We build industrial robots and sell them from a catalogue to integrators and machine shops.
They ask for a floor-standing six-axis handling arm with a gripper, to load lathes with round bar.

1. Carry 12 kg at the tool flange, its centre of mass 60 mm ahead of the flange and 40 mm off the flange's axis.
2. Reach 1,440 mm from the base's vertical axis to the wrist centre, and swing at least 150° each way about the base.
3. Reach 200°/s on the three main axes and 400°/s on the three wrist axes.
4. Return to a taught point within ±0.1 mm at the flange.
5. Take our present tools: 62 mm spigot, eight M4 on a 56 mm circle, one 4 mm pin, and a clear 50 mm bore for hoses.
6. The gripper holds bars of 40 to 45 mm and up to 6 kg on 6 bar air, and keeps hold if power or air fails.
7. Run from our present cabinet: 200 V motors, 24 V brakes, one 37-pole power and one 42-pole signal socket at the foot. Average draw 1.5 kW at most.
8. Bring 17 user wires and air with 3/8 inch ports to the elbow.
9. Hold its pose when power is cut. Hard stops on the main axes must stop the arm at full load and speed.
10. IP54, 0 to 40 °C, in a machine shop.
11. Bolt to a concrete floor; base within 550 × 650 mm, sockets included; 220 kg at most, complete.
12. 1,500 a year, at no more than 11,000 euros to make, without the cabinet.

We have machining, welding, sheet-metal, paint and assembly shops. Foundries, forges, moulders, extruders, gear cutters, heat treaters, platers and drive makers supply us.

## Design

**1. What the load asks of each axis**

The load's centre lies 160 mm ahead of the bend axis (the flange is at 100) and 40 mm off the turn axis, so 165 mm from the bend axis. Link masses are estimates.

| Axis | Static need, N m | Rated / peak, N m |
|---|---|---|
| Swivel | none | 240 / 720 |
| Shoulder | about 500: load 170, links 330 | 600 / 1,800 |
| Elbow | about 207: load 98, links 109 | 240 / 610 |
| Roll | about 23 | 30 / 64 |
| Bend | about 21: load 19.4, wrist 1.6 | 25 / 56 |
| Turn | 12 × 9.81 × 0.04 = 4.7 | 12 / 24 |

**2. Link lengths**

The shoulder stands 155 mm forward of the swivel. The lower arm is 614 mm long, and the forearm runs 640 mm forward and 200 mm above the elbow. Stretched out, that gives 155 + 614 + √(640² + 200²) = 1,440 mm.

**3. Main joints with little play**

A planetary gearbox with 3 arcmin of play would let the wrist move 1,440 × 0.00087 = 1.3 mm, so it loses. Cycloidal reducers carry swivel, shoulder and elbow on their own main bearings.
- Swivel: 1 kW motor, 29:87 gears and 32.54:1, or 97.6:1. The hollow reducer leaves the axis free for the harness.
- Shoulder: 1.3 kW, 121:1; the reducer is rated 784 N m.
- Elbow: 750 W, 126:1; the reducer is rated 245 N m.

The elbow motor turns fastest of these: 260°/s × 126 / 6 = 5,460 rpm, below its 6,000.

**4. Keeping 50 mm open through the wrist**

Driving the wrist by concentric shafts from behind the elbow would fill the hollow roll axis. Instead, two equal 150 W motors lie crosswise in a hump on the forearm, and belts run down its two sides.
- Roll: a 200 W motor beside the axis drives a 50:1 strain-wave gearhead, then 40:60 teeth on a hollow shaft. Ordinary play of 0.16 mm at 45 mm radius would move a flange bent square to the arm by 0.36 mm. The pinion is therefore split, and its halves are locked against opposite flanks. Four M5 hold 4 × 7,000 × 0.15 × 0.0225 = 95 N m, against 43 at peak.
- Bend: a 20:30 belt and a 50:1 strain-wave unit in the right prong of the fork.
- Turn: a bevel pinion would have to stop short of the flange's 55 mm hub and couldn't give 40:1. A hypoid pinion, offset 33 mm, passes the hub with its 10 mm shaft 0.5 mm clear (33 − 5 − 27.5). Belt, three spur gears and the 2:80 pair give 45.9:1. The large ratio comes last, so the spur gears' play is divided by 40.

**5. Links: cast aluminium on an iron foot**

Steel of the same shape weighs 2.9 times as much, and the shoulder has only 100 N m to spare. The links are A356 sand castings, for which 1,500 a year pays the patterns. If the whole 1,800 N m reached the lower arm's 86 mm waist, it would see 1,800,000 / 47,500, about 40 MPa, against a yield of some 80 as cast; fatigue at its windows and hubs is still to be worked out. Hardened washers spread the carrier screws' load, so the joints don't rely on heat treatment. The base is grey iron, where weight does no harm.

A 450 × 560 × 30 mm floor plate carries the foot. Its M12 anchors stand wider than the foot's own bolts. Two pins put a replaced arm back in place, one in a hole and one in a slot.

**6. Stops and brakes**

Each motor has a brake. The shoulder's holds 10 × 121 = 1,210 N m against 500, the elbow's 3 × 126 = 378 against 207, the roll's 0.8 × 75 = 60 against 23, the bend's 0.6 × 75 = 45 against 21, the turn's 0.6 × 45.9 = 27.5 against 4.7.

- Swivel: a rigid dog would pass the overrun's energy, an estimated 690 J, into the castings. This S355 dog folds at 355 × 25 × 20² / 4 / 36.5 = 24 kN, and is then renewed.
- Elbow: 25 mm urethane pads take an estimated 125 J.
- Shoulder: 12 mm pads take the drive's peak torque only.

**7. A harness that twists instead of dragging**

An outside loop round the base would catch on machines. The harness rises through the swivel, where 170° over 250 mm makes 680° a metre. The roll axis has 285 mm for 200°, or 702° a metre. Loose, fine-stranded PTFE cores bear 1,300°, but the encoders' data pairs only 720°, which is enough with little to spare. Before release a twist test has to show that they last; if they don't, they need a longer free run. Clamps hold the harness on both sides of the shoulder and elbow, and a guard covers it on the lower arm. The forearm's own harness plugs in under the elbow cover, so a forearm can be changed without rewiring the foot. User wires and air end on the elbow housing.

The acetal bush in the roll shaft has 0.08 mm of press on 50 mm, which is gone some 16 K below room temperature. A 0.3 mm bead in a groove holds it at 0 °C.

**8. Gripper**

One jaw is fixed; a 40 mm air cylinder moves the other by 50 mm. With at least 570 N, the vees hold 570 / 0.894 × 2 × 0.2 = 255 N along a bar that weighs 59 N. A gripper closed by a spring alone would need a long spring that still gives 570 N at full stroke. A double-acting cylinder with a bistable valve and a non-return valve in its inlet keeps its air instead, but only as long as the seals do. A smaller spring under the piston therefore backs it, at 3 N/mm in a room 75 mm deep. On a 40 mm bar it pushes with 200 N, and alone holds 200 / 0.894 × 2 × 0.2 = 89 N along the bar. With the jaws open it pushes with 336 N, which leaves the opening air 570 − 336 = 234 N. When that air is gone the spring shuts an open mouth, so the manual has the jaws shut or blocked before anyone reaches in. A warning alone leaves that hazard open: the jaw needs a lock pin, which isn't in the model yet. Both hoses pass through the hollow arm to a rotary union behind the flange.

**9. Making**

- Sand cast, milled at fits and joints: base, turning head, lower arm, elbow housing and cover, forearm, wrist body, gripper frame. They need draft, even walls and 3 mm of stock on most machined faces.
- Gravity die cast: the two thin forearm side covers.
- Laser cut: panels, lids, brackets and small plates; only the head cover and arm guard are folded.
- Turned: shafts, tubes, flange, pulleys. The roll gears are finish hobbed and induction hardened, which saves grinding their flanks.
- Milled acetal: both jaws.
- Bought: motors, reducers, hypoid pair, bearings, belts, seals, sockets, valve, cylinder, rotary union.

**10. Assembly and service**

1. Screw the swivel reducer under the head, then to the base; add cable tube and standpipe; bolt the foot to its plate.
2. Fit the swivel motor, the shoulder drive and the lower arm.
3. Build the elbow on the bench and screw it to the arm.
4. Build the wrist, set it in the fork and fit its motors.
5. Screw the forearm to the roll shaft from behind. Fit the roll drive and lock its split pinion.
6. Lay the harnesses, slip on the belts and tension them by sliding the motor plates, grease, close the covers, mount the gripper and set the zeros at the home marks.

The encoder battery sits behind its own lid at the foot. A plugged hole in the elbow housing lets the roll pinion be set again.

**11. Check against the brief**

1. Load: met statically on every axis, by the table; the elbow has the least to spare in N m among the main axes. Acceleration is to be tested.
2. Reach and swing: met, 1,440 mm and ±170°.
3. Speed: met by gearing, 230°/s or more and 470°/s or more, where the roll and bend motors turn 470 × 75 / 6 = 5,875 of their 6,000 rpm; under load to be tested.
4. Repeatability: to be tested. About 5 arcmin of play remain in the turn axis, or 0.06 mm at 40 mm from its centre.
5. Tool face: met, with a 62 mm spigot, eight M4 on 56 mm, a 4 mm pin and a 50 mm bore. For other tools, the gripper's air union and its bracket come off to clear the bore. Behind the wrist, the roll gland leaves the tool's hoses one 8 mm way. Whether that is enough is to be checked against the present tools' hoses; more hoses need a gland and a sleeve grommet with more ways.
6. Gripper: met for size (36 to 50 mm) and, at rest, for weight; the wrist leaves 7.2 kg for the part. After a power or air failure: met at rest by the spring alone if the bar is dry, with 89 N along a bar that weighs 59 N. That counts on a friction of 0.2. Below 59 / (200 / 0.894 × 2) = 0.13, which oil or coolant may bring, an upright bar slips once the air is gone, so the jaws need facings that grip wet steel or the cylinder a stronger spring, and the spring's hold on wet bars is then to be tested. How long the trapped air keeps up the full grip, which a braking arm needs, is to be tested.
7. Cabinet: sockets and voltages met, with 36 of 37 power poles used by motors and brakes. Average draw to be tested.
8. User lines: met at the elbow. The gripper's valve plugs into both the socket and the air port there, so neither is free while it is fitted. A branch lead and an air tee must be added to free them.
9. Holding: met. Stops: **missed at the shoulder**, which isn't sized for a crash at full speed. Before release it needs a stop that yields and takes the arm's whole energy at full load and speed. That energy, a force that arm and head can bear, and room for the stop's travel past both limits have to be worked out. The model still lacks this stop. Swivel and elbow are to be tested.
10. IP54: glands, seals and foam are provided; to be tested, as is the temperature range.
11. Base: met, 470 × 560 mm over the sockets. Four M12 anchors hold it to the floor; their pull in a hard stop has to be worked out. Mass: met, 192 kg by estimate.
12. Cost: not costed; bought parts, castings and shop hours have to be added up against the 11,000 euros. Unground roll gears, flat laser-cut plates, equal wrist motors and castings milled only where they fit serve it.

design.py (build123d, millimetres) builds the pieces and their assembly, and ends with product, the parts list, where each made piece names the folder of its shop programs. Its other words: bodies: what moves as one, the first standing still; joins: how the copies of a body hold; joints: a tree, each at 0 in the pose drawn; stops: copies that meet at the end of a range; couples: gears, screws, belts and cables; order: each copy with the way it comes from, and how far; show: about six seconds of the product at work; stands: false if it is held, hung or bolted down; mounted: what a wall, door or bench holds; yearly: how many are made in a year; spec: the ratings, loads, sizes and flows of such a product; turn: leaves its place by turning; drives: what moves each axis; tools: tool points with their payload; harnesses: wires and cables with their ends, holds and runs, cut to length; tolerances: datums, sizes and fits that matter, by piece. Part 1 of 5:

FILE: design.py
"""Six-axis hollow-wrist handling arm (12 kg, 1,440 mm) on its floor plate, with a vee-jaw gripper."""
import math
from bisect import bisect
from collections import namedtuple
from functools import cache
from itertools import accumulate

from build123d import *


# ---------------------------------------------------------------- axes
SHOULDER = (155, 450)  # forward of the swivel, above the mounting face
ARM_LENGTH, ELBOW_RISE, FOREARM_LENGTH, FLANGE_FACE = 614, 200, 640, 100
POSE = dict(S=5, L=26.5, U=0.5, R=0, B=14.5, T=0)
LIMITS = dict(S=(-170, 170), L=(-90, 155), U=(-85, 150), R=(-200, 200), B=(-150, 150), T=(-455, 455))
OVERRUN = dict(S=1, L=2, U=2)  # each main axis meets its stop this far past its limit
STOPS = {axis: {-1: LIMITS[axis][0] - past, 1: LIMITS[axis][1] + past} for axis, past in OVERRUN.items()}
SMALL_PAD, LARGE_PAD, DEEP_PAD = (24, 20, 8), (40, 30, 12), (40, 20, 25)  # urethane, for swivel, shoulder and elbow
CENTRE, ARM_TOP, ELBOW, WRIST = (0, 0), (0, ARM_LENGTH), (0, -ELBOW_RISE), (FOREARM_LENGTH, 0)

# ---------------------------------------------------------------- standards and machined features
Thread = namedtuple("Thread", "pitch core clear head key")
METRIC = {3: Thread(0.5, 2.5, 3.4, 5.5, 2.5), 4: Thread(0.7, 3.3, 4.5, 7, 3), 5: Thread(0.8, 4.2, 5.5, 8.5, 4),
          6: Thread(1, 5, 6.6, 10, 5), 8: Thread(1.25, 6.8, 9, 13, 6), 10: Thread(1.5, 8.5, 11, 16, 8),
          16: Thread(2, 14, 18, 24, 14), 24: Thread(1, 23, 26, 36, 19), 32: Thread(1.5, 30.5, 33, 40, 36)}  # M24 and M32 have the fine pitch
PIPE_THREAD = (16.662, 1.337)  # Rc 3/8 to ISO 7: diameter and pitch
STOCK = 3  # left on cast faces that are machined
LIGHT_PRESS = 0.008  # interference of bearings
POINT = math.tan(math.radians(20))  # a 140 degree drill point

# A feature is cut from one side of its piece. "at" lies across that side; floor and top lie along it.
Seat = namedtuple("Seat", "name at d floor top lead", defaults=[0])  # round; a lead-in marks a fit
Moat = namedtuple("Moat", "name at inner outer floor top")  # a ring-shaped pocket
Pad = namedtuple("Pad", "name at size floor top turn", defaults=[0])  # oblong, with corners of PAD_CORNER
Slot = namedtuple("Slot", "name at d run floor top")  # round-ended, its centres so far apart along X
# Kinds of hole: drill, sink (flat), ream, bottom (reamed flat), thread (in a seat), and tap, whose core may be drilled on as a passage.
Holes = namedtuple("Holes", "name at d top depth kind passage", defaults=["drill", 0])
PAD_CORNER = 10
GREASE_PLUG, GREASE_THREAD = 6, 7  # a grease plug tightens in the run-out of its short thread, and can't reach the gears


def polar(r, angle, at=CENTRE):
    return at[0] + r * math.cos(math.radians(angle)), at[1] + r * math.sin(math.radians(angle))


def swung(angle, u, v, at=CENTRE):
    return polar(v, angle + 90, polar(u, angle, at))


def ring(count, circle, start=0, at=CENTRE):
    return [polar(circle / 2, start + 360 * k / count, at) for k in range(count)]


def grid(xs, ys):
    return [(x, y) for x in xs for y in ys]


# ---------------------------------------------------------------- bought drives
Motor = namedtuple("Motor", "square circle screw flange pilot shaft reach stator brake encoder grams")
MOTORS = {"Swivel": Motor(100, 115, 6, 10, 95, 19, 38, 95, 35, 28, 5200),
          "Shoulder": Motor(130, 145, 8, 12, 110, 22, 34, 76, 26, 20, 7000),
          "Elbow": Motor(80, 90, 6, 8, 70, 16, 30, 90, 35, 26, 2900),
          "Roll": Motor(60, 70, 4, 6, 50, 11, 22, 66, 32, 24, 1400),
          "Wrist": Motor(40, 46, 4, 5, 30, 8, 19, 56, 26, 18, 750)}
MOTOR_PILOT, OUTPUT_PILOT = 2.5, 14  # height of a motor's spigot; diameter of a strain wave unit's
# Cycloidal reducers; the levels run inward from the carrier's output face.
Reducer = namedtuple("Reducer", "carrier pilot flange front seat length bore hub hub_from case_screws case_circle case_m "
                                "out_screws out_circle out_m")
REDUCERS = {"Swivel": Reducer(150, 182, 222, 30, 53, 70, 58, 72, 50, 8, 208, 8, 10, 118, 10),
            "Shoulder": Reducer(140, 160, 189, 22, 44, 74, 22, 32, 56, 16, 174, 8, 12, 112, 10),
            "Elbow": Reducer(94, 113, 133, 19, 39, 62, 16, 25, 48, 16, 123, 5, 10, 72, 8)}
RV_S, RV_L, RV_U = REDUCERS.values()
CLAMP_SIZE, CLAMP_RISE, CLAMP_SCREWS, CLAMP_SEAT, BUNDLE_D, CONDUIT_D, CLIP_ARM, CLIP_BORE = (52, 20, 44), 24, 40, 35, 18, 27, 12, 8
GLAND, GLAND_THREAD, GLAND_GRIP, GUIDE_D, GUIDE_BORE = 32, 10, (20, 30), 44, 38  # M32 x 1.5 to EN 60423, and the tubes that carry them
KEYS = {8: (3, 1.4), 11: (4, 1.8), 12: (4, 1.8), 16: (5, 2.3), 19: (6, 2.8), 22: (6, 2.8)}  # width, and depth in the hub: DIN 6885, and 3 on 8 as on servo motors


def case_holes(rv, at=CENTRE):
    return ring(rv.case_screws, rv.case_circle, 180 / rv.case_screws, at)


def output_holes(rv, at=CENTRE):
    return ring(rv.out_screws, rv.out_circle, 0, at)


def motor_holes(name, at=CENTRE, turn=0):
    return ring(4, MOTORS[name].circle, 45 + turn, at)


def clamp_holes(at, heading):
    return ring(2, CLAMP_SCREWS, heading + 90, at)


# ---------------------------------------------------------------- floor plate and base
PLATE_SIZE, PLATE_AT, PLATE_T, PLATE_EDGE = (450, 560), (-25, 4), 30, 1
ANCHORS = grid((PLATE_AT[0] - 180, PLATE_AT[0] + 180), (PLATE_AT[1] - 230, PLATE_AT[1] + 230))
ANCHOR_LENGTH = 130
# One pin stands in a reamed hole, the other in a slot from below, which takes up any error in their distance
FOOT_PIN_D, FOOT_PIN_RISE, FOOT_PIN_SHANK, FOOT_SLOT = 12, 12, (16, 15), (12.02, 2)
FOOT, FOOT_T, FOOT_HOLES, FOOT_PINS = 345, 20, grid((-152.5, 152.5), (-152.5, 152.5)), [(-122, -156), (122, -156)]
DRUM_R, DRUM_TOP, DRUM_WALL = 181, 148, 9
DECK_UNDER, DECK_TOP, DECK_SEAT = 85, 95, 100
BOX_REAR, BOX_HALF, BOX_TOP, BOX_WALL = -238, 108, 122, 14
PANEL_T, PANEL_SCREWS = 4, grid((-99, 0, 99), (7, BOX_TOP - 7))
USER_AT, AIR_AT, LID_AT = (22, 34), (22, 72), (67, 61)
EARTH_SCREWS, EARTH_FACE = grid((-36, -18, 0), (98,)), -212  # one lug each: power socket, lower arm, forearm
SOCKETS = {"Power": ((-70, 61), 82, 103), "Signal": ((-18, 61), 60, 83)}  # housings 16B and 10B: place, cut-out, screws
SOCKET_CUT, SOCKET_SCREWS, USER_CUT, USER_SCREWS, AIR_CUT = 35, 32, 22, 32, 20
LID_SIZE, LID_CUT, LID_T, LID_SCREWS = (60, 96), (52, 78), 2, ring(2, 88, 90, LID_AT)
BOARD_SIZE, BOARD_T, BOARD_HOLES, BOARD_RISE = (50, 76), 1.6, grid((-20, 20), (-34, 34)), 8
CELL_AT, CELL_SCREWS, CELL_HOLE = (7, 0), 31.8, 3.8  # the holder for an IEC R14 (C) cell on the backup board
BASE_CLAMP, TONGUE_T, TONGUE_SCREWS = (-105, 0), 5, grid((-214,), (-18, 18))  # the clamp comes out through the panel's opening
# The steel dog in the head's rim takes the 690 J of an overrun at full speed by folding 40 degrees at its root, and is then renewed
DOG_FROM, DOG_T, DOG_HALF, DOG_TIP, DOG_ROOT, DOG_BAR, DOG_TOP = 183, 25, 10, 125, 172, 80, 196
DOG_SCREWS, STOP_FLANK, STOP_LEVEL, STOP_DRAFT = grid((-26, 26), ((DOG_ROOT + DOG_TOP) / 2,)), DOG_HALF + SMALL_PAD[2], 135.5, 1.2
TUBE_D, TUBE_BORE, TUBE_SCREWS = 55, 48, ring(4, 72, 45)
SCREW_WAYS = Holes("ways to the case screws", case_holes(RV_S), 18, DECK_TOP, 14)


def socket_holes(name, at=CENTRE):
    return [place for end in ring(2, SOCKETS[name][2], 90, at) for place in ring(2, SOCKET_SCREWS, 0, end)]


BASE_CUTS = {
    "-Z": [Pad("mounting face", (-30, 0), (460, 390), 0, -STOCK),
           Seat("screw face under the deck", CENTRE, 140, DECK_UNDER, DECK_UNDER - STOCK),
           Holes("foot bolts", FOOT_HOLES, 18, 0, FOOT_T + 1),
           Holes("locating holes", FOOT_PINS, FOOT_PIN_D, 0, FOOT_T + 1, "ream"),
           Slot("locating slot", FOOT_PINS[1], *FOOT_SLOT, FOOT_PIN_RISE + 1, 0),
           Holes("tube screws", TUBE_SCREWS, 4, DECK_UNDER, 9, "tap"),
           Holes("tongue screws", TONGUE_SCREWS, 5, 0, BOX_WALL + 2, "tap")],
    "+Z": [Seat("carrier register", CENTRE, RV_S.carrier, DECK_SEAT, DECK_SEAT + 4, 0.8),
           Seat("tube bore", CENTRE, TUBE_D, DECK_UNDER - 1, DECK_SEAT, 0.5),
           *[Seat("bolt face", at, 32, FOOT_T - 1, FOOT_T + 1) for at in FOOT_HOLES],
           Holes("carrier screws", output_holes(RV_S), 11, DECK_SEAT, 17)],
    "-X": [Pad("panel face", (0, BOX_TOP / 2), (240, 150), BOX_REAR, BOX_REAR - 6),
           Pad("earth face", polar(6, -90, EARTH_SCREWS[1]), (64, 28), EARTH_FACE, EARTH_FACE - 2),
           Holes("earth screws", EARTH_SCREWS, 5, EARTH_FACE, 11, "tap"),
           Holes("room for the socket's screws", socket_holes("Power", SOCKETS["Power"][0]), 5, BOX_REAR, 3),
           Holes("panel screws", PANEL_SCREWS, 4, BOX_REAR, 11, "tap")]}


# ---------------------------------------------------------------- turning head
HEAD_UNDER = DECK_SEAT + RV_S.seat
DISC_R, DISC_TOP, CROWN_R, CROWN_TOP, HEAD_ROOM, MOTOR_DECK = 203, 169, 148, 214, 202, 225
SWIVEL_MODULE, SWIVEL_TEETH, SWIVEL_GEAR, SWIVEL_ANGLE = 1.5, (29, 87), (176, 190), 135
SWIVEL_MOTOR = polar(SWIVEL_MODULE * sum(SWIVEL_TEETH) / 2, SWIVEL_ANGLE)
RING_R, RING_FACE, L_OUTPUT, L_MOTOR = 110, -118, -132, -32
TOWER = [(190, 36, 150, -112, 112, 2.6), (235, 36, 165, -116, 102, 2.8), (295, 40, 200, -116, 76, 3.2),
         (365, 46, 243, -116, 48, 3.6), (450, 48, 262, -114, 18, 4), (520, 84, 226, -110, -22, 4)]  # z, x0, x1, y0, y1, n
STRIKER = (80, -145, 115)  # the middle of the flat on each flank of the lower arm
L_STOP = [(*swung(-STOPS["L"][way], way * (STRIKER[0] + LARGE_PAD[2] + back), STRIKER[2] + along, SHOULDER), 2)
          for way in (1, -1) for back, along in ((0, -22), (0, 23), (14, 23))[::way]]  # the block on the tower that they meet
CORE_PLUG, CORE_PLUG_SIZE, SWIVEL_GREASE = (66, 0), (30, 8), [(-74, -20), (-20, -74)]
DISC_CLAMP, DISC_CLAMP_HEADING = polar(177.5, 245), -25
COVER_POSTS, COVER_POST = [(-178, -40), (-171, -90), (-5, -163)], 65
COVER_T, HARNESS_T, COVER_SIDE, COVER_LOW = 3, 5, -228, 176
COVER_TOP = DISC_TOP - 1 + COVER_POST + COVER_T
COVER_CLAMP, COVER_CLAMP_HEADING = (64, 258), 65
MOTOR_BOSS, TUBE_CORED = 108, 53
TOWER_FEET, TOWER_FOOT_R, TOWER_FOOT_TOP = grid((118,), (-84, 84)), 32, 238
GEAR_BEARING, GEAR_BEARING_FROM, GEAR_BOSS_R = (65, 85, 10), SWIVEL_GEAR[1] + 1, 49  # 6813, on the centre gear's upper end
GEAR_BEARING_TO = GEAR_BEARING_FROM + GEAR_BEARING[2]
STANDPIPE_FOOT, STANDPIPE_FROM, STANDPIPE_BOSS, STANDPIPE_TO = 70, 216, 224, 320  # it turns with the head, and carries the harness's gland
TUBE_SEATS = [Seat("standpipe seat", CENTRE, STANDPIPE_FOOT, STANDPIPE_FROM, MOTOR_DECK),
              Seat("tube seal seat", CENTRE, 68, CROWN_TOP - 9, STANDPIPE_FROM), Seat("tube way", CENTRE, TUBE_D + 2, HEAD_ROOM - 1, CROWN_TOP - 9)]
HEAD_CUTS = {
    "-Z": [Pad("underside", CENTRE, (430, 430), HEAD_UNDER, HEAD_UNDER - STOCK),
           Seat("swivel reducer register", CENTRE, RV_S.pilot, DECK_SEAT + RV_S.length + 2, HEAD_UNDER, 1),
           Seat("bearing boss face", CENTRE, 2 * GEAR_BOSS_R + 2, GEAR_BEARING_FROM + 0.5, GEAR_BEARING_FROM - STOCK),
           Seat("centre gear bearing seat", CENTRE, GEAR_BEARING[1], GEAR_BEARING_TO + 0.5, GEAR_BEARING_FROM + 0.5, 0.5),
           Seat("inner ring room", CENTRE, GEAR_BEARING[1] - 7, HEAD_ROOM + 0.5, GEAR_BEARING_TO + 0.5),
           Seat("core plug seat", CORE_PLUG, CORE_PLUG_SIZE[0], HEAD_ROOM + CORE_PLUG_SIZE[1], HEAD_ROOM, 0.5),
           Holes("case screws", case_holes(RV_S), 8, HEAD_UNDER, 20, "tap"),
           Holes("posts and clamp", COVER_POSTS + clamp_holes(DISC_CLAMP, DISC_CLAMP_HEADING), 5, HEAD_UNDER, 18, "tap")],
    "+X": [Pad("dog pocket", (0, DOG_TOP - 30), (DOG_BAR + 0.4, 60.4), DOG_FROM, DISC_R + 1),
           Holes("dog screws", DOG_SCREWS, 10, DOG_FROM, 22, "tap")],
    "+Z": [Seat("motor face", SWIVEL_MOTOR, 146, MOTOR_DECK, MOTOR_DECK + STOCK),
           Seat("motor register", SWIVEL_MOTOR, MOTORS["Swivel"].pilot, MOTOR_DECK - 3, MOTOR_DECK, 0.5),
           Seat("pinion way", SWIVEL_MOTOR, 50, SWIVEL_GEAR[0] - 5, MOTOR_DECK - 3),
           *TUBE_SEATS,
           Pad("clamp face", polar(184, 245), (40, 66), DISC_TOP - 1, DISC_TOP + 6, DISC_CLAMP_HEADING),
           Holes("grease inlet and vent", SWIVEL_GREASE, 8, CROWN_TOP, GREASE_THREAD, "tap", CROWN_TOP - HEAD_ROOM + 3),
           Holes("post faces", COVER_POSTS, 12, DISC_TOP + 1, 2, "sink"),
           Holes("motor screws", motor_holes("Swivel", SWIVEL_MOTOR, SWIVEL_ANGLE), 6, MOTOR_DECK, 13, "tap")],
    "-Y": [Seat("ring face", SHOULDER, 2 * RING_R + 8, RING_FACE, RING_FACE - STOCK),
           Seat("case flange room", SHOULDER, RV_L.flange + 2, L_OUTPUT + RV_L.seat, RING_FACE),
           Seat("shoulder reducer register", SHOULDER, RV_L.pilot, L_OUTPUT + RV_L.length + 2, L_OUTPUT + RV_L.seat, 1),
           Holes("case screws", case_holes(RV_L, SHOULDER), 8, L_OUTPUT + RV_L.seat, 20, "tap")],
    "+Y": [Seat("motor face", SHOULDER, 174, L_MOTOR, L_MOTOR + STOCK + 1),
           Seat("motor register", SHOULDER, MOTORS["Shoulder"].pilot, L_MOTOR - 4, L_MOTOR, 0.5),
           Seat("input seal seat", SHOULDER, 47, L_MOTOR - 14, L_MOTOR - 4, 0.8),
           Seat("input gear way", SHOULDER, RV_L.hub + 4, L_OUTPUT + RV_L.length + 1, L_MOTOR - 14),
           Holes("motor screws", motor_holes("Shoulder", SHOULDER), 8, L_MOTOR, 16, "tap"),
           Holes("grease inlet and vent", ring(2, 146, 90, SHOULDER), 8, L_MOTOR, GREASE_THREAD, "tap", 27)]}

# ---------------------------------------------------------------- lower arm
U_OUTPUT = -97
Hub = namedtuple("Hub", "at r inner output web outer rv")
HUBS = [Hub(CENTRE, 102, -122, L_OUTPUT, -150, -164, RV_L), Hub(ARM_TOP, 74, -89, U_OUTPUT, -114, -125, RV_U)]
ARM = [(0, 126, 156, 92), (60, 125, 172, 86), (120, 125, 190, 68), (190, 128, 202, 50), (275, 132, 204, 44),
       (360, 130, 202, 43), (450, 116, 186, 45), (530, 96, 150, 54), (ARM_LENGTH, 93, 118, 64)]  # z, inner, outer, half width
ARM_WALL, ARM_ROOM, ARM_WINDOWS, ARM_PAD = 8, (95, 485), (150, 440), -200
ARM_CLAMPS, GUARD_POSTS, GUARD_POST = [(0, 226), (0, 346)], grid((-22, 22), (252, 320)), 45
GUARD_SPAN, GUARD_HALF, GUARD_DEPTH, GUARD_T = (214, 358), 48, 56, 2
# The elbow's stops: a gusseted lug on the arm's inner side, and a flat on its flank. A pad takes the 125 J of an overrun with 21 kN
LUG_FACES, LUG_SPAN, LUG_TIP_T, LUG_ROOT = {-1: 27, 1: 54}, (78, 120), 6, -128
LUG_AT, LUG_REACH = {-1: -85, 1: -111.5}, {-1: 98, 1: 110}  # where each pad bears
ARM_BOND = (20, 286)
HUB_RELIEF = 4.5
GREASE_OUTLETS = [Holes("grease outlet", [h.at], 8, h.web + HUB_RELIEF, GREASE_THREAD, "tap", 12) for h in HUBS]
ARM_CUTS = {
    "+Y": [*[Seat("hub face", h.at, 2 * h.r + 8, h.inner, h.inner + 8) for h in HUBS],
           *[Seat("carrier register", h.at, h.rv.carrier, h.output, h.inner, 1) for h in HUBS],
           *[Holes("carrier screws", output_holes(h.rv, h.at), METRIC[h.rv.out_m].clear, h.output, 22) for h in HUBS]],
    "-Y": [Pad("clamp face", (0, 280), (100, 210), ARM_PAD, ARM_PAD - 6),
           *[Seat("screw well", h.at, h.rv.carrier - 4, h.web, h.outer - 16) for h in HUBS],
           Holes("clamps and posts", [p for at in ARM_CLAMPS for p in clamp_holes(at, 90)] + GUARD_POSTS, 5, ARM_PAD, 14, "tap"),
           Holes("bond screw", [ARM_BOND], 4, ARM_PAD, 8, "tap"), *GREASE_OUTLETS]}

# ---------------------------------------------------------------- elbow housing, about the roll axis
ELBOW_R, ELBOW_FACE, U_MOTOR, STOP_ROOT, STOP_FACE = 75, -85, -13, -48, -93
TOP_PADS = (128, 196)  # on the barrel, for the user's valves
CASE_REAR, CASE_FRONT, CASE_SIDE, CASE_BACK, BARREL_R = 45, 228, -122, 50, 66
PARTITION, ROLL_BEARING = (122, 136), (55, 120, 15)
ROLL_SEAT = CASE_FRONT - ROLL_BEARING[2]
ROLL_MODULE, ROLL_TEETH, ROLL_GEAR, ROLL_ANGLE = 1.5, (40, 60), (161, 188), 198
# The roll pinion is split. Its halves are set against opposite flanks and locked by four screws, whose friction holds 95 N m
# against the 43 of the drive's peak. A plugged hole in the front wall lets in the setting pin and the key
PINION_TO, SCISSOR_FROM, SCISSOR_BORE, SCISSOR_HUB, SCISSOR_CIRCLE = 170, 178, 36, 55, 45
SCISSOR_SCREWS = ring(4, SCISSOR_CIRCLE, 45)
ROLL_MOTOR = polar(ROLL_MODULE * sum(ROLL_TEETH) / 2, ROLL_ANGLE)
KEY_WAY, KEY_WAY_FACE = polar(SCISSOR_CIRCLE / 2, ROLL_ANGLE, ROLL_MOTOR), 222
GEARHEAD_SQUARE, GEARHEAD_FLANGE, GEARHEAD_D, GEARHEAD_CIRCLE = 76, 14, 64, 90
GEARHEAD_SCREWS = ring(4, GEARHEAD_CIRCLE, 45, ROLL_MOTOR)[1:]  # the fourth corner lies over the roll seal
ROLL_OUTER_SCREWS, ROLL_INNER_SCREWS, PINION_SCREWS = ring(8, 105, 22.5), ring(8, 68, 22.5), ring(6, 28)
ELBOW_CLAMP, ELBOW_CLAMP_HEADING = (64, -108), 56
DOME_CLIP = (128, 12)
CASE_OUTLINE = [(41, 36, 8), (120, 44, 200), (222, 47, 18), (222, -72, 25), (190, -102, 25), (104, -102, 8), (81, -141, 8),
                (26, -104, 8), (41, -80, 8)]
DOME_OUTLINE, DOME_HEIGHT, DOME_FLANGE, DOME_WALL = [(104, 29, 30), (212, 35, 32), (212, -66, 26), (184, -90, 26), (104, -90, 20)], 50, 5, 4
DOME_SCREWS = [(52, 28), (52, -50), (112, 36), (212, 37), (214, -73), (128, -96)]
REAR_SCREWS, SLEEVE_SCREWS = [(-108, 27), (-108, -76), (30, -76), (-52, 27), (33, 33.5)], ring(3, 68, 0)
PORT_AT, PORT_SIZE, PORT_CUT, PORT_FACE = (90, -60), (84, 78), (60, 58), 58
PORT_SCREWS = grid((PORT_AT[0] - 36, PORT_AT[0] + 36), (PORT_AT[1] - 33, PORT_AT[1] + 33))
PORT_USER, PORT_AIR, PORT_GROMMET = (81, -47), (105, -72), (74, -77)
VALVE_AT, VALVE_FACE, VALVE_BASE, VALVE_SCREWS = (181, 0), 68, (70, 30, 16), grid((-26, 26), (-11, 11))  # the gripper's valve
VALVE_SOCKET, VALVE_PITCH = (-30, 0, 38), 12
ROLL_GREASE = [(150, -50), (182, -72)]
GEARHEAD_THREADS = Holes("gearhead screws", GEARHEAD_SCREWS, 5, PARTITION[0], 16, "tap")
ELBOW_CUTS = {
    "-Y": [Pad("cover land", (125, -42), (220, 220), CASE_SIDE, CASE_SIDE - STOCK),
           Seat("ring face", ELBOW, 2 * ELBOW_R + 6, ELBOW_FACE, STOP_FACE),
           Seat("case flange room", ELBOW, RV_U.flange + 2, U_OUTPUT + RV_U.seat, ELBOW_FACE),
           Seat("elbow reducer register", ELBOW, RV_U.pilot, U_OUTPUT + RV_U.length + 2, U_OUTPUT + RV_U.seat, 1),
           Holes("case screws", case_holes(RV_U, ELBOW), 5, U_OUTPUT + RV_U.seat, 12, "tap"),
           Holes("clamp screws", clamp_holes(ELBOW_CLAMP, ELBOW_CLAMP_HEADING), 5, CASE_SIDE, 12, "tap"),
           Holes("cover and clip screws", [*DOME_SCREWS, polar(CLIP_ARM, -90, DOME_CLIP)], 4, CASE_SIDE, 9, "tap")],
    "+Y": [Pad("port face", PORT_AT, (104, 98), PORT_FACE, PORT_FACE + STOCK),
           Seat("motor face", ELBOW, 108, U_MOTOR, U_MOTOR + STOCK + 1),
           Seat("motor register", ELBOW, MOTORS["Elbow"].pilot, U_MOTOR - 4, U_MOTOR, 0.5),
           Seat("input seal seat", ELBOW, 40, U_MOTOR - 14, U_MOTOR - 4, 0.8),
           Seat("input gear way", ELBOW, RV_U.hub + 4, U_OUTPUT + RV_U.length + 1, U_MOTOR - 14),
           Holes("motor screws", motor_holes("Elbow", ELBOW), 6, U_MOTOR, 14, "tap"),
           Holes("grease inlet and vent", ring(2, 96, 0, ELBOW), 8, U_MOTOR, GREASE_THREAD, "tap", 23),
           Holes("roll grease inlet and outlet", ROLL_GREASE, 8, CASE_BACK, GREASE_THREAD, "tap", 11),
           Pad("valve face", VALVE_AT, (VALVE_BASE[0] + 24, VALVE_BASE[1] + 24), VALVE_FACE, VALVE_FACE + STOCK),
           Holes("valve screws", [swung(0, *at, VALVE_AT) for at in VALVE_SCREWS], 4, VALVE_FACE, 10.5, "tap"),
           Holes("port plate screws", PORT_SCREWS, 4, PORT_FACE, 11, "tap")],
    "+X": [Seat("barrel face", CENTRE, 2 * BARREL_R + 8, CASE_FRONT, CASE_FRONT + 6),
           Seat("roll bearing seat", CENTRE, ROLL_BEARING[1], ROLL_SEAT, CASE_FRONT, 0.8),
           Seat("gear way", CENTRE, 96, 190, ROLL_SEAT),
           Holes("plug face", [KEY_WAY], 12, KEY_WAY_FACE + 2, 2, "sink"), Holes("way for the key", [KEY_WAY], METRIC[8].core, KEY_WAY_FACE, 27),
           Holes("plug", [KEY_WAY], 8, KEY_WAY_FACE, GREASE_THREAD, "tap"),
           Holes("bearing screws", ROLL_OUTER_SCREWS, 5, ROLL_SEAT, 13, "tap")],
    "-X": [Pad("rear face", (-32, -6), (204, 156), CASE_REAR, CASE_REAR - 12),
           Pad("gearhead face", ROLL_MOTOR, (GEARHEAD_SQUARE + 2,) * 2, PARTITION[0], PARTITION[0] - STOCK - 1),
           Seat("seal face", CENTRE, 84, PARTITION[0], PARTITION[0] - STOCK - 1),
           Seat("gearhead register", ROLL_MOTOR, GEARHEAD_D, PARTITION[1] + 1, PARTITION[0], 0.5),
           Seat("roll seal seat", CENTRE, 80, PARTITION[1] - 2, PARTITION[0], 0.5),
           Seat("screw way", CENTRE, 77.5, PARTITION[1] + 1, PARTITION[1] - 2),
           Holes("rear plate screws", REAR_SCREWS, 4, CASE_REAR, 10, "tap")]}

# ---------------------------------------------------------------- forearm
FORE_OUTLINE = [(240, -42, 24), (240, 52, 30), (288, 82, 70), (440, 82, 600), (698, 44, 50), (698, -60, 50), (440, -24, 900)]
FORK_HALF, WEB_FACE, FORE_HALF, FORE_RIM, CHANNEL_TOP, FORK_FROM = 58, 64, 80, 5, 25, 520
MOTOR_ROOM = [(256, 30, 4), (256, 52, 8), (296, 75, 40), (440, 76, 200), (512, 66, 6), (512, 30, 4)]
BELT_OUT = {-1: 9, 1: 0}  # the bend belt runs this much further out than the turn belt, beyond its reducer
SIDE_HEIGHT, SIDE_SEAT = [{way: size + more for way, more in BELT_OUT.items()} for size in (9, 4)]
SIDE_WALL, SIDE_STOCK, SIDE_NOTCH = 3.5, 1.5, 12
SIDE_BOSS, SIDE_STEM = 18, 10.5  # round each notch and under it
SIDE_SCREWS = [(245, 8), (272, 66), (383, 77), (495, 68.5), (590, 54), (692.5, 0), (590, -40), (495, -28), (383, -25.5), (285, -33)]
BELT_PITCH, BELT_WIDTH, BELT_LINE, PULLEY_TEETH, PULLEY_WIDTH, PULLEY_FROM = 5, 9, 0.57, (20, 30), 11.5, 71.5  # 5M
GROOVE_R, GROOVE_DEPTH, GROOVE_FLANK, GROOVE_TIP = 1.56, 2.16, 7, 0.5  # the groove for HTD 5M belts to JB/T 7512.2
BELTS, MOTOR_LINE = {"Bend": 550, "Turn": 750}, 51
MOTOR_PLATE, MOTOR_PLATE_T, MOTOR_PLATE_SCREWS = (78, 40), 4, 64
# The strain wave unit has the outline of a CSF-20-2UH; its levels run outward from the output face
BEND_D, BEND_FLANGE, BEND_SPIGOT, BEND_HUB, BEND_SHAFT = 72, 93, 56, 21, 12
UNIT_SEAT, UNIT_FLANGE, UNIT_SPIGOT, UNIT_HUB = 28, 38, 41, (25.5, 45.5)
BEND_OUTPUT, BEND_BOSS, BEND_BOSS_D, BEND_CASE_SCREWS = -36, -42, 91, ring(6, 82, 46)  # the belt passes between the screws
BEND_SEAT = BEND_OUTPUT - UNIT_SEAT
PULLEY_BEARING, SNAP_RING, SNAP_GROOVE, COVER_NOSE = (17, 26, 7), (23.7, 27.2, 1.2), 1.3, 32  # 3803 and SB26, inside the pulley under the belt
SUPPORT_BEARING, SUPPORT_FROM = (55, 72, 9), 60  # 6811
FLOOR_GROMMET, FLOOR_BOND, FORK_CLIP = (383, -33), (478, -30), (500, 4)
GUIDE_FROM, GUIDE_SEAT, GUIDE_TO = CASE_FRONT + 4.5, CASE_FRONT + 7, 385  # the tube that carries the roll bore on to its gland


def pitch_radius(teeth):
    return teeth * BELT_PITCH / (2 * math.pi)


def belt_centres(length):
    small, large = map(pitch_radius, PULLEY_TEETH)
    free = length - math.pi * (small + large)
    return (free + math.sqrt(free ** 2 - 8 * (large - small) ** 2)) / 4


BEND_MOTOR, TURN_MOTOR = [(FOREARM_LENGTH - math.sqrt(belt_centres(n) ** 2 - MOTOR_LINE ** 2), MOTOR_LINE) for n in BELTS.values()]


def forearm_side(way, motor):
    face = way * (WEB_FACE + BELT_OUT[way])
    return [Pad("cover land", (466, 12), (490, 170), way * FORE_HALF, way * (FORE_HALF + STOCK)),
            Pad("motor plate face", motor, (MOTOR_PLATE[0] + 6, MOTOR_PLATE[1] + 2), face, way * FORE_HALF),
            Holes("cover screws", SIDE_SCREWS, 4, way * FORE_HALF, 10, "tap"),
            Holes("motor plate screws", ring(2, MOTOR_PLATE_SCREWS, 0, motor), 4, face, 10, "tap")]


SUPPORT_SEAT = Seat("support bearing seat", WRIST, SUPPORT_BEARING[1], FORK_HALF - 1, SUPPORT_FROM + SUPPORT_BEARING[2], 0.5)  # the ring floats in it
FOREARM_CUTS = {
    "-Y": [*forearm_side(-1, BEND_MOTOR),
           Seat("bend reducer face", WRIST, BEND_FLANGE + 1, BEND_SEAT, -FORE_HALF),
           Seat("bend reducer register", WRIST, BEND_D, BEND_BOSS + 1, BEND_SEAT, 0.5),
           Holes("bend reducer screws", [(x + FOREARM_LENGTH, z) for x, z in BEND_CASE_SCREWS], 5, BEND_SEAT, 13.5, "tap")],
    "+Y": [*forearm_side(1, TURN_MOTOR), SUPPORT_SEAT,
           Holes("hose clip screw", [polar(CLIP_ARM, -90, FORK_CLIP)], 4, WEB_FACE + 1.5, 9, "tap")],
    "-X": [Seat("root face", CENTRE, 100, CASE_FRONT, CASE_FRONT - 6),
           Seat("roll shaft register", CENTRE, ROLL_BEARING[0], GUIDE_SEAT, CASE_FRONT, 0.5),
           Seat("guide tube seat", CENTRE, 50, CASE_FRONT + 18, GUIDE_SEAT, 0.4),
           Holes("roll shaft screws", ROLL_INNER_SCREWS, 5, CASE_FRONT, 12, "tap")],
    "-Z": [Holes("grommet hole", [FLOOR_GROMMET], 18, CHANNEL_TOP, 7),
           Holes("bond screw", [FLOOR_BOND], 4, CHANNEL_TOP, 8, "tap")]}

# ---------------------------------------------------------------- wrist
WRIST_HALF, WRIST_CORNER, WRIST_REAR, HUB_REAR, WRIST_FACE, CHEEK_INNER, CHEEK_R, WRIST_BORE = 56, 14, 45, 33, 78, 26, 29, 50
# Three spur gears in the left cheek lead from the bend axis to a hypoid pinion, whose wheel is screwed to the flange
TURN_MODULE, TURN_TEETH, TURN_GEAR, GEAR_FLOOR, GEAR_COVER = 1, (34, 31, 26), (43.5, 50.5), 43, 51
HYPOID_OFFSET, HYPOID_PINION, HYPOID_WHEEL, WHEEL_BAND, WHEEL_WEB, WHEEL_SCREWS, SHIM = 33, 15, 90, 9.5, 62.5, ring(8, 63), 0.5
# The pinion is cylindrical and right-handed. Its flanks lean unequally, so that the wheel's teeth aren't undercut
HYPOID_MODULE, HYPOID_TEETH, HYPOID_FLANKS, HYPOID_SPAN = 0.9, (2, 80), {-1: 10, 1: 30}, (13, 32)
HYPOID_PITCH_R, HYPOID_LEAD = HYPOID_PINION / 2 - HYPOID_MODULE, math.pi * HYPOID_MODULE * HYPOID_TEETH[0]
IDLER_REACH, PINION_REACH = accumulate(TURN_MODULE * (a + b) / 2 for a, b in zip(TURN_TEETH, TURN_TEETH[1:]))
TRAIN = -math.degrees(math.asin(HYPOID_OFFSET / PINION_REACH))
IDLER, TURN_SHAFT, PINION_TURN = polar(IDLER_REACH, TRAIN), polar(PINION_REACH, TRAIN), 180 + 180 / TURN_TEETH[2] - TRAIN
GEAR_COVER_OUTLINE = [(*swung(TRAIN, u, v), r) for u, v, r in ((-CHEEK_R, 32, 27), (-CHEEK_R, -32, 27), (79, -17.5, 19), (79, 17.5, 19))]
GEAR_COVER_SCREWS = [swung(TRAIN, 49, v) for v in (-16.5, 16.5)]
FLANGE_BEARING, FLANGE_BEARING_FROM, GEAR_ROOM, SEAL_LIP = (70, 100, 13), 68, 55, 1.5  # RB7013
FLANGE_BEARING_TO = FLANGE_BEARING_FROM + FLANGE_BEARING[2]
SHAFT_BEARING, PINION_BEARING_FROM, IDLER_FROM, IDLER_PIN = (8, 16, 5), 37.5, 44.5, 5  # 688
INPUT_BEARING, INPUT_FROM, THRUST_FROM, PLUG_SIZE = (8, 22, 11), 59, -50, (24, 5)  # 30/8, on the input shaft and behind the pinion
BEND_OUT_SCREWS, SCREW_WAY, END_CAP_FROM, END_CAP_T = ring(6, 28, TRAIN + 30), 38, 30, 7  # grease presses the end cap onto its shoulder
# The hypoid room and the spur room each have a grease inlet, and an outlet at the far end
WRIST_GREASE = [("-Y", (62, 0), -55.5, 13), ("+Z", (61, 16), 55.5, 17.5), ("-Z", (56, 37), -55, 11), ("+Z", (7, 41.5), 30.5, 17)]  # side, place, face, depth
SPUR_INLET = (55, -46)
TRUNNION_PILOT, TRUNNION_FACE, TRUNNION_CIRCLE = 40, 71, 47
TRUNNION_SCREWS = ring(4, TRUNNION_CIRCLE, TRAIN + 45)
CAP_FROM, CAP_T, CAP_SEAT, CAP_SCREWS = WRIST_FACE + 0.5, 10, 6.5, grid((-43, 43), (-43, 43))  # the cap stands off the face and clamps the bearing
# The gripper's two-way rotary air union
UNION_SCREWS, UNION_REAR, UNION_D, UNION_STEM, UNION_FLANGE = grid((-8, 8), (42,)), 22, 28, 14, (38, 6)
UNION_PORTS, UNION_WAYS, STEM_SCREWS, AIR_BORE = ring(2, 20), ring(2, 8, 90), ring(2, 30), 3
TOOL_SPIGOT, TOOL_SCREWS, TOOL_PIN = 62, ring(8, 56, 22.5), (0, 28)
# All that sets a gear's centre, and both ends of the bend axis, are cut from one side.
WRIST_CUTS = {
    "+Y": [Pad("gear cover face", (8, 0), (108, 140), GEAR_COVER, WRIST_HALF + 1),
           Seat("gear cover end", TURN_SHAFT, 42, GEAR_COVER, WRIST_HALF + 1),
           Seat("trunnion register", CENTRE, TRUNNION_PILOT, END_CAP_FROM, GEAR_COVER, 0.5),
           Seat("screw way", CENTRE, SCREW_WAY, CHEEK_INNER - 1, END_CAP_FROM),
           Seat("screw well", CENTRE, SCREW_WAY - 0.5, BEND_OUTPUT + 6, 1 - CHEEK_INNER),
           *[Seat("gear room", at, TURN_MODULE * (teeth + 4), GEAR_FLOOR, GEAR_COVER) for at, teeth in zip((IDLER, TURN_SHAFT), TURN_TEETH[1:])],
           Holes("pinion way", [TURN_SHAFT], SHAFT_BEARING[1], GEAR_FLOOR, GEAR_FLOOR - THRUST_FROM - 9, "ream"),
           Holes("idler pin", [IDLER], SHAFT_BEARING[0], GEAR_FLOOR, 10, "ream"),
           Holes("reducer register", [CENTRE], OUTPUT_PILOT, BEND_OUTPUT + 6, 10, "ream"),
           Holes("grease passage", [SPUR_INLET], 3, GEAR_FLOOR, 5),
           Holes("trunnion and cover screws", TRUNNION_SCREWS + GEAR_COVER_SCREWS, 3, GEAR_COVER, 10.5, "tap")],
    "-Y": [Seat("room for the fork's boss", CENTRE, BEND_BOSS_D + 3, BEND_BOSS + 1.5, -WRIST_HALF - 1),
           Seat("reducer face", CENTRE, 76, BEND_OUTPUT, BEND_OUTPUT - 5),
           Seat("plug bore", TURN_SHAFT, METRIC[PLUG_SIZE[0]].core, THRUST_FROM + 2.5, -WRIST_HALF - 1),
           Seat("thrust bearing seat", TURN_SHAFT, INPUT_BEARING[1], THRUST_FROM + INPUT_BEARING[2], THRUST_FROM + 2.5, 0.1),
           Holes("plug thread", [TURN_SHAFT], PLUG_SIZE[0], -WRIST_HALF, WRIST_HALF + THRUST_FROM + 1.5, "thread"),
           Holes("reducer screws", BEND_OUT_SCREWS, 5.5, BEND_OUTPUT, 7)],
    "+X": [Pad("cap face", CENTRE, (140, 140), WRIST_FACE, WRIST_FACE + STOCK),
           Seat("flange bearing register", CENTRE, FLANGE_BEARING[1], FLANGE_BEARING_FROM, WRIST_FACE, 0.5),
           Seat("wheel room", CENTRE, HYPOID_WHEEL + 1.5, GEAR_ROOM, FLANGE_BEARING_FROM),
           Seat("seal way", CENTRE, 66.5, HUB_REAR + 10, GEAR_ROOM),
           Seat("rear seal seat", CENTRE, 63, HUB_REAR + SEAL_LIP, HUB_REAR + 10, 0.5),
           Seat("hub way", CENTRE, 58, HUB_REAR - 1, HUB_REAR + SEAL_LIP),
           Holes("cap screws", CAP_SCREWS, 5, WRIST_FACE, 10.5, "tap")]}

# ---------------------------------------------------------------- gripper, about the flange axis
FRAME_REAR, FRAME_HALF, FRAME_TOP, FRAME_FOOT, FRAME_WELL, FRAME_WALL, FOOT_SEAT = 103, 22, 130, 185, 108, 5.5, 175
FRAME_OUTLINE = [(FRAME_REAR, -100, 4), (FRAME_REAR, 88, 10), (152, 133, 4), (178, 133, 2), (178, 106, 6), (147, 74, 12), (147, -100, 4)]
FRAME_BLOCK = [(FRAME_REAR - 1, -168, 4), (FRAME_REAR - 1, -40, 4), (148, -40, 4), (148, -84, 12), (FRAME_FOOT + STOCK, -84, 2),
               (FRAME_FOOT + STOCK, -168, 2)]
# Both vees have the same flanks about the jaw line. The mouth opens to 51, and they clamp bars of 36 to 50.
JAW_LINE, JAW_WIDTH, VEE_SLOPE, FIXED_VEE, MOVING_VEE, JAW_TRAVEL = 214, 72, 0.5, 50, -20, (-20, 30)
JAW_T, ROD_TOP, JAW_SKIRT = {"Fixed jaw": 50, "Moving jaw": 68}, -42, -58
TOP_PLATE, TOP_PLATE_T = (152, 252, 64), 8
TOP_SCREWS, JAW_SCREWS = grid((159, 172), (-12, 12)), grid((JAW_LINE - 14, JAW_LINE + 24), (0,))
CYLINDER_SPAN, CYLINDER_SQUARE, CYLINDER_BORE, ROD_D, TAIL_D, ROD_END = (-158, -63), 58, 40, 16, 10, -297
SPRING_ROOM, SPRING_HOUSING = (37, 75), 46  # under the piston, for a spring of 3 N/mm: 3.5 mm wire, 187 mm long when free
FRAME_RIBS = {FRAME_HALF: [(138, -43, 2), (145, -43, 2), (145, 75, 14), (172, 103, 2), (167, 108, 2), (138, 78, 20)],  # along the inner edge
              CYLINDER_SQUARE / 2: [(139, -43, 2), (146, -43, 2), (146, -86, 14), (181, -86, 2), (181, -93, 2), (139, -93, 20)]}
# The jaw lies on a plate that is screwed to the rod; its own screws bear on steel sleeves
ROD_PLATE_T, ROD_PLATE_SCREWS, JAW_SLEEVE = 10, ring(4, 54, 45, (JAW_LINE, 0)), (5.3, 8, 10)
JAW_SEAT = ROD_TOP + ROD_PLATE_T
AIR_PORTS, AIR_PORT_FACE = [(x, z) for x, (_, z) in zip((130, 118), UNION_WAYS)], FRAME_HALF - 2  # to open, to close
CYLINDER_PORTS = [(0, CYLINDER_SPAN[1] - 8), (0, CYLINDER_SPAN[0] + 8)]
CYLINDER_SCREWS, FRAME_CLIP = grid((-17, 17), (-150, -102)), (126, -60)
FRAME_CUTS = {
    "-X": [Seat("boss face", CENTRE, 90, FLANGE_FACE - 4, FLANGE_FACE - 10),
           Seat("flange register", CENTRE, TOOL_SPIGOT, FLANGE_FACE, FLANGE_FACE - 4, 0.5),
           Holes("flange screws", TOOL_SCREWS, 4.5, FLANGE_FACE, FRAME_WELL - FLANGE_FACE + 1),
           Holes("dowel", [TOOL_PIN], 4.1, FLANGE_FACE, 6),
           *[Holes("air passage", [(0, z)], METRIC[5].core, FLANGE_FACE, x - FLANGE_FACE + 2.5) for x, z in AIR_PORTS],
           Holes("union screws", STEM_SCREWS, 4, FLANGE_FACE, 8, "tap"),
           Holes("cylinder screw faces", CYLINDER_SCREWS, 10, FOOT_SEAT - 4, 4, "sink")],
    "+Y": [Holes("air outlet face", AIR_PORTS, 12, AIR_PORT_FACE + 2, 2, "sink"),
           Holes("air passage", AIR_PORTS, METRIC[5].core, AIR_PORT_FACE, AIR_PORT_FACE + 2.5),
           Holes("air outlet", AIR_PORTS, 5, AIR_PORT_FACE, 7, "tap"),
           Holes("clip screw", [polar(CLIP_ARM, 180, FRAME_CLIP)], 4, CYLINDER_SQUARE / 2, 8, "tap")],
    "+X": [Pad("cylinder face", (0, -125), (80, 110), FRAME_FOOT, FRAME_FOOT + 6),
           Holes("screw wells", TOOL_SCREWS, 8, FRAME_WELL + 41, 41, "sink"),
           Holes("cylinder screws", CYLINDER_SCREWS, 5.5, FRAME_FOOT, FRAME_FOOT - FOOT_SEAT + 1)],
    "+Z": [Pad("top plate face", (160, 0), (60, 70), FRAME_TOP, FRAME_TOP + 5),
           Holes("top plate screws", TOP_SCREWS, 5, FRAME_TOP, 14, "tap")]}


def mark(at, top):
    """One of the two dots that stand side by side when an axis is at its zero"""
    return Holes("home mark", [at], 3, top, 2)


# Holes that are drilled in a jig
JIG_CUTS = {"Base": {"+Z": [SCREW_WAYS], "+Y": [mark((0, DRUM_TOP - 7), DRUM_R - 2.5), Holes("drain", [(0, DECK_TOP + 4)], 8, DRUM_R, 19)],
                     "-Y": [Holes("drain", [(0, DECK_TOP + 4)], 8, -DRUM_R, 19)]},
            "Turning head": {"+Y": [mark((0, HEAD_UNDER + 5), DISC_R)], "+X": [mark((RING_FACE + 4, SHOULDER[1]), SHOULDER[0] + RING_R)]},
            "Lower arm": {"+X": [mark((HUBS[0].inner - 8, 0), HUBS[0].r + 1)], "-X": [mark((HUBS[1].inner - 5, ARM_LENGTH), -HUBS[1].r)]},
            "Elbow housing": {"-X": [GEARHEAD_THREADS, mark((ELBOW_FACE + 5, -ELBOW_RISE), -ELBOW_R - 0.5)],
                              "+Z": [mark((CASE_FRONT - 4, 0), BARREL_R + 0.5), Holes("user threads", grid(TOP_PADS, (-14, 14)), 6, BARREL_R + 2, 10, "tap")]},
            "Forearm": {"+Z": [mark((CASE_FRONT + 7.5, 0), BARREL_R)], "+X": [mark((WEB_FACE - 2, 0), 699)]},
            "Wrist body": {"-X": [Holes("union bracket screws", UNION_SCREWS, 4, HUB_REAR, 8, "tap")], "+Y": [mark((WRIST_FACE - 12, 0), WRIST_HALF)]},
            "Gripper frame": {"-Y": [Holes("threads for a sensor bracket", grid((116, 128), (18, 35)), 4, -FRAME_HALF, 6, "tap")]},
            "Tool flange": {"-Z": [Holes("wheel screws", WHEEL_SCREWS, 3, FLANGE_BEARING_FROM - 0.2, 8, "tap")]}}
for side, at, face, depth in WRIST_GREASE:
    JIG_CUTS["Wrist body"].setdefault(side, []).append(Holes("grease port", [at], 8, face + math.copysign(1, face), GREASE_THREAD + 1, "tap", depth + 1))

# ================================================================ modelling helpers
WAYS = {"+X": (1, 0, 0), "-X": (-1, 0, 0), "+Y": (0, 1, 0), "-Y": (0, -1, 0), "+Z": (0, 0, 1), "-Z": (0, 0, -1)}
CUT = Mode.SUBTRACT


def point(side, at, level):
    return (*at[:"XYZ".index(side[1])], level, *at["XYZ".index(side[1]):])


def facing(side, level=0, at=CENTRE):
    """The plane at that level whose normal points to that side."""
    return Plane(point(side, at, level), (0, 1, 0) if side[1] == "X" else (1, 0, 0), WAYS[side])


def spot(side, level=0, at=CENTRE, turn=0):
    return facing(side, level, at).location * Rot(0, 0, turn)


def outline(corners, grow=0):
    """A face through corners (u, v, radius), grown all round by so much."""
    ps = [Vector(u, v) for u, v, _ in corners]
    hand = math.copysign(1, sum(a.cross(b).Z for a, b in zip(ps, ps[1:] + ps[:1])))
    arcs = []
    for before, here, after, (_, _, r) in zip(ps[-1:] + ps, ps, ps[1:] + ps[:1], corners):
        a, b = (before - here).normalized(), (after - here).normalized()
        half, inward = math.radians(a.get_angle(b)) / 2, (a + b).normalized()
        convex = math.copysign(1, b.cross(a).Z) * hand
        corner, r = here - inward * (convex * grow / math.sin(half)), max(r + convex * grow, 1)
        arcs.append((corner + a * (r / math.tan(half)), corner + inward * (r / math.sin(half) - r), corner + b * (r / math.tan(half))))
    edges = [e for arc, then in zip(arcs, arcs[1:] + arcs[:1]) for e in (Edge.make_three_point_arc(*arc), Edge.make_line(arc[2], then[0]))]
    return Face(Wire(edges))

def oblong(at, size, r, turn=0):
    corners = [Vector(i * size[0] / 2, j * size[1] / 2).rotate(Axis.Z, turn) for i, j in ((-1, -1), (1, -1), (1, 1), (-1, 1))]
    return [(at[0] + c.X, at[1] + c.Y, r) for c in corners]


def slot_face(d, run):
    """A round-ended slot along X."""
    ends = [[Vector(polar(d / 2, angle + turn, polar(run / 2, turn))) for angle in (-90, 0, 90)] for turn in (0, 180)]
    return Face(Wire([e for arc, then in zip(ends, ends[::-1]) for e in (Edge.make_three_point_arc(*arc), Edge.make_line(arc[2], then[0]))]))


def prism(axis, corners, start, end, draft=0, grow=0, edge=0):
    """An outline drawn along X, Y or Z from start to end, narrowing by its draft, with its far edge rounded."""
    side = "-Y" if axis == "Y" else "+" + axis
    near = facing(side, start) * outline(corners, grow)
    if draft:
        far = facing(side, end) * outline(corners, grow - abs(end - start) * math.tan(math.radians(draft)))
        solid = Solid.make_loft([near.outer_wire(), far.outer_wire()], ruled=True)
    else:
        solid = Solid.extrude(near, Vector(WAYS["+" + axis]) * (end - start))
    if edge:
        solid = solid.fillet(edge, [e for e in solid.edges() if abs(e.center().dot(Vector(WAYS["+" + axis])) - end) < 1e-3])
    return solid


def turned(profile, axis="Z", at=CENTRE):
    """A solid of revolution through (radius, level) or (radius, level, edge radius), about an axis parallel to X, Y or Z."""
    face = Face(Wire.make_polygon([(p[0], 0, p[1]) for p in profile]))
    for r, level, edge in (p for p in profile if len(p) > 2):
        face = face.fillet_2d(edge, [face.vertices().sort_by_distance((r, 0, level))[0]])
    return Solid.revolve(face, 360, Axis.Z).moved(spot("+" + axis, 0, at))


def rod(d, start, end, axis="Z", at=CENTRE, bore=0):
    return turned([(bore / 2, start), (d / 2, start), (d / 2, end), (bore / 2, end)], axis, at)


def hole_depths(holes):
    """The drill's diameter, and the depth to which it cuts that diameter."""
    if holes.kind == "tap":
        return METRIC[holes.d].core, holes.passage or holes.depth + 2 * METRIC[holes.d].pitch
    return (holes.d - (0.2 if holes.d < 13 else 0.5), holes.depth + 1) if holes.kind == "ream" else (holes.d, holes.depth)


def cutters(side, cut):
    """The solids that one machined feature takes away."""
    axis, out = side[1], int(side[0] + "1")
    if isinstance(cut, Pad):
        return [prism(axis, oblong(cut.at, cut.size, PAD_CORNER, cut.turn), cut.floor, cut.top + out)]
    if isinstance(cut, Slot):
        return [Solid.extrude(facing(side, cut.floor, cut.at) * slot_face(cut.d, cut.run), Vector(WAYS[side]) * (abs(cut.top - cut.floor) + 0.3))]
    if isinstance(cut, Moat):
        return [rod(cut.outer, cut.floor, cut.top + out * 0.3, axis, cut.at, cut.inner)]
    if isinstance(cut, Seat):
        r = cut.d / 2
        mouth = [(r, cut.top - out * cut.lead), (r + cut.lead + 0.3, cut.top + out * 0.3)] if cut.lead else [(r, cut.top + out * 0.3)]
        return [turned([(0, cut.floor), (r, cut.floor), *mouth, (0, cut.top + out * 0.3)], axis, cut.at)]
    drill, deep = hole_depths(cut)
    steps = [(0, -0.5), (cut.d / 2, -0.5), (cut.d / 2, cut.depth)]
    steps += [(drill / 2, cut.depth), (drill / 2, deep)] * (drill < cut.d) + [(0, deep + POINT * drill / 2 * (cut.kind not in ("sink", "bottom", "thread")))]
    return [turned([(r, cut.top - out * down) for r, down in steps], axis, at) for at in cut.at]


def machine(cuts):
    """Cuts a table of features from the part that is being built."""
    for side, features in cuts.items():
        for feature in features:
            add(cutters(side, feature), mode=CUT, clean=False)


def pierce(places, d, start, end, axis="Z"):
    add([rod(d, start, end, axis, at) for at in places], mode=CUT)


def gear_face(module, teeth, backlash=0.08, over=0):
    """Involute teeth of 20 degrees, the first on +X."""
    pitch = module * teeth / 2
    base, root, tip = pitch * math.cos(math.radians(20)), pitch - 1.25 * module, pitch + module + over

    def unrolled(r):
        pressure = math.acos(min(base / r, 1))
        return math.tan(pressure) - pressure

    def flank(r, tooth, way):
        half = (math.pi * module / 2 - backlash) / (2 * pitch) + unrolled(pitch) - unrolled(r)
        return Vector(polar(r, 360 * tooth / teeth + way * math.degrees(half)))

    radii, edges = [max(base, root) + (tip - max(base, root)) * k / 4 for k in range(5)], []
    for k in range(teeth):
        edges += [Edge.make_spline([flank(r, k, way) for r in radii]) for way in (-1, 1)]
        edges += [Edge.make_line(flank(root, k, way), flank(base, k, way)) for way in (-1, 1) if base > root]
        edges += [Edge.make_three_point_arc(flank(tip, k, -1), flank(tip, k, 0), flank(tip, k, 1)),
                  Edge.make_line(flank(root, k, 1), flank(root, k + 1, -1))]
    return Face(Wire(edges))


def section(x, y0, y1, z0, z1, n, draft):
    """A full oval across X, drafted to both sides of its middle: n is 2 for an ellipse, 6 nearly square."""
    y, half, mid, edges = (y0 + y1) / 2, (y1 - y0) / 2, (z0 + z1) / 2, []
    for high in (z1 - mid, z0 - mid):
        lean = math.tan(math.radians(draft)) * abs(high)
        turns = [k * math.pi / 400 for k in range(401)]
        rise = [abs(math.sin(t)) ** (2 / n) if 0 < k < 400 else 0 for k, t in enumerate(turns)]
        fine = [Vector(x, y + (half - lean * r) * math.copysign(abs(math.cos(t)) ** (2 / n), math.cos(t)), mid + high * r)
                for t, r in zip(turns, rise)]
        run = [0, *accumulate((b - a).length for a, b in zip(fine, fine[1:]))]
        spots = [(bisect(run, s) - 1, s) for s in (run[-1] * k / 12 for k in range(1, 12))]
        points = [fine[0], *(fine[i] + (fine[i + 1] - fine[i]) * ((s - run[i]) / (run[i + 1] - run[i])) for i, s in spots), fine[-1]]
        ways = [Vector(0, -lean, way * high).normalized() * (run[-1] / 12) for way in (1, -1)]
        edges.append(Edge.make_spline(points, ways, parameters=list(range(13)), scale=False))
    return Wire(edges)


def even(rows, count=20):
    """Rows at even steps, on curves that pass through the given ones and never overshoot them."""
    steps = [b[0] - a[0] for a, b in zip(rows, rows[1:])]
    rates = [[(v - u) / h for u, v in zip(a, b)] for a, b, h in zip(rows, rows[1:], steps)]
    slopes = [rates[0], *([2 * p * q / (p + q) if p * q > 0 else 0 for p, q in zip(a, b)] for a, b in zip(rates, rates[1:])), rates[-1]]
    for i in range(count):
        s, k = i * sum(steps) / (count - 1), 0
        while k < len(steps) - 1 and s > steps[k]:
            s, k = s - steps[k], k + 1
        t, h = s / steps[k], steps[k]
        yield [(1 + 2 * t) * (1 - t) ** 2 * a + t * (1 - t) ** 2 * h * p + t * t * (3 - 2 * t) * b + t * t * (t - 1) * h * q
               for a, b, p, q in zip(rows[k], rows[k + 1], slopes[k], slopes[k + 1])]


def flowing(rows, at, wall=0, span=(-math.inf, math.inf), draft=2):
    """A smooth solid through rows (x, y0, y1, z0, z1, n) of the plane at; with a wall, the room inside it over that span."""
    return Solid.make_loft([at * section(x, y0 + wall, y1 - wall, z0 + wall, z1 - wall, n, draft)
                            for x, y0, y1, z0, z1, n in even(rows) if span[0] <= x <= span[1]])
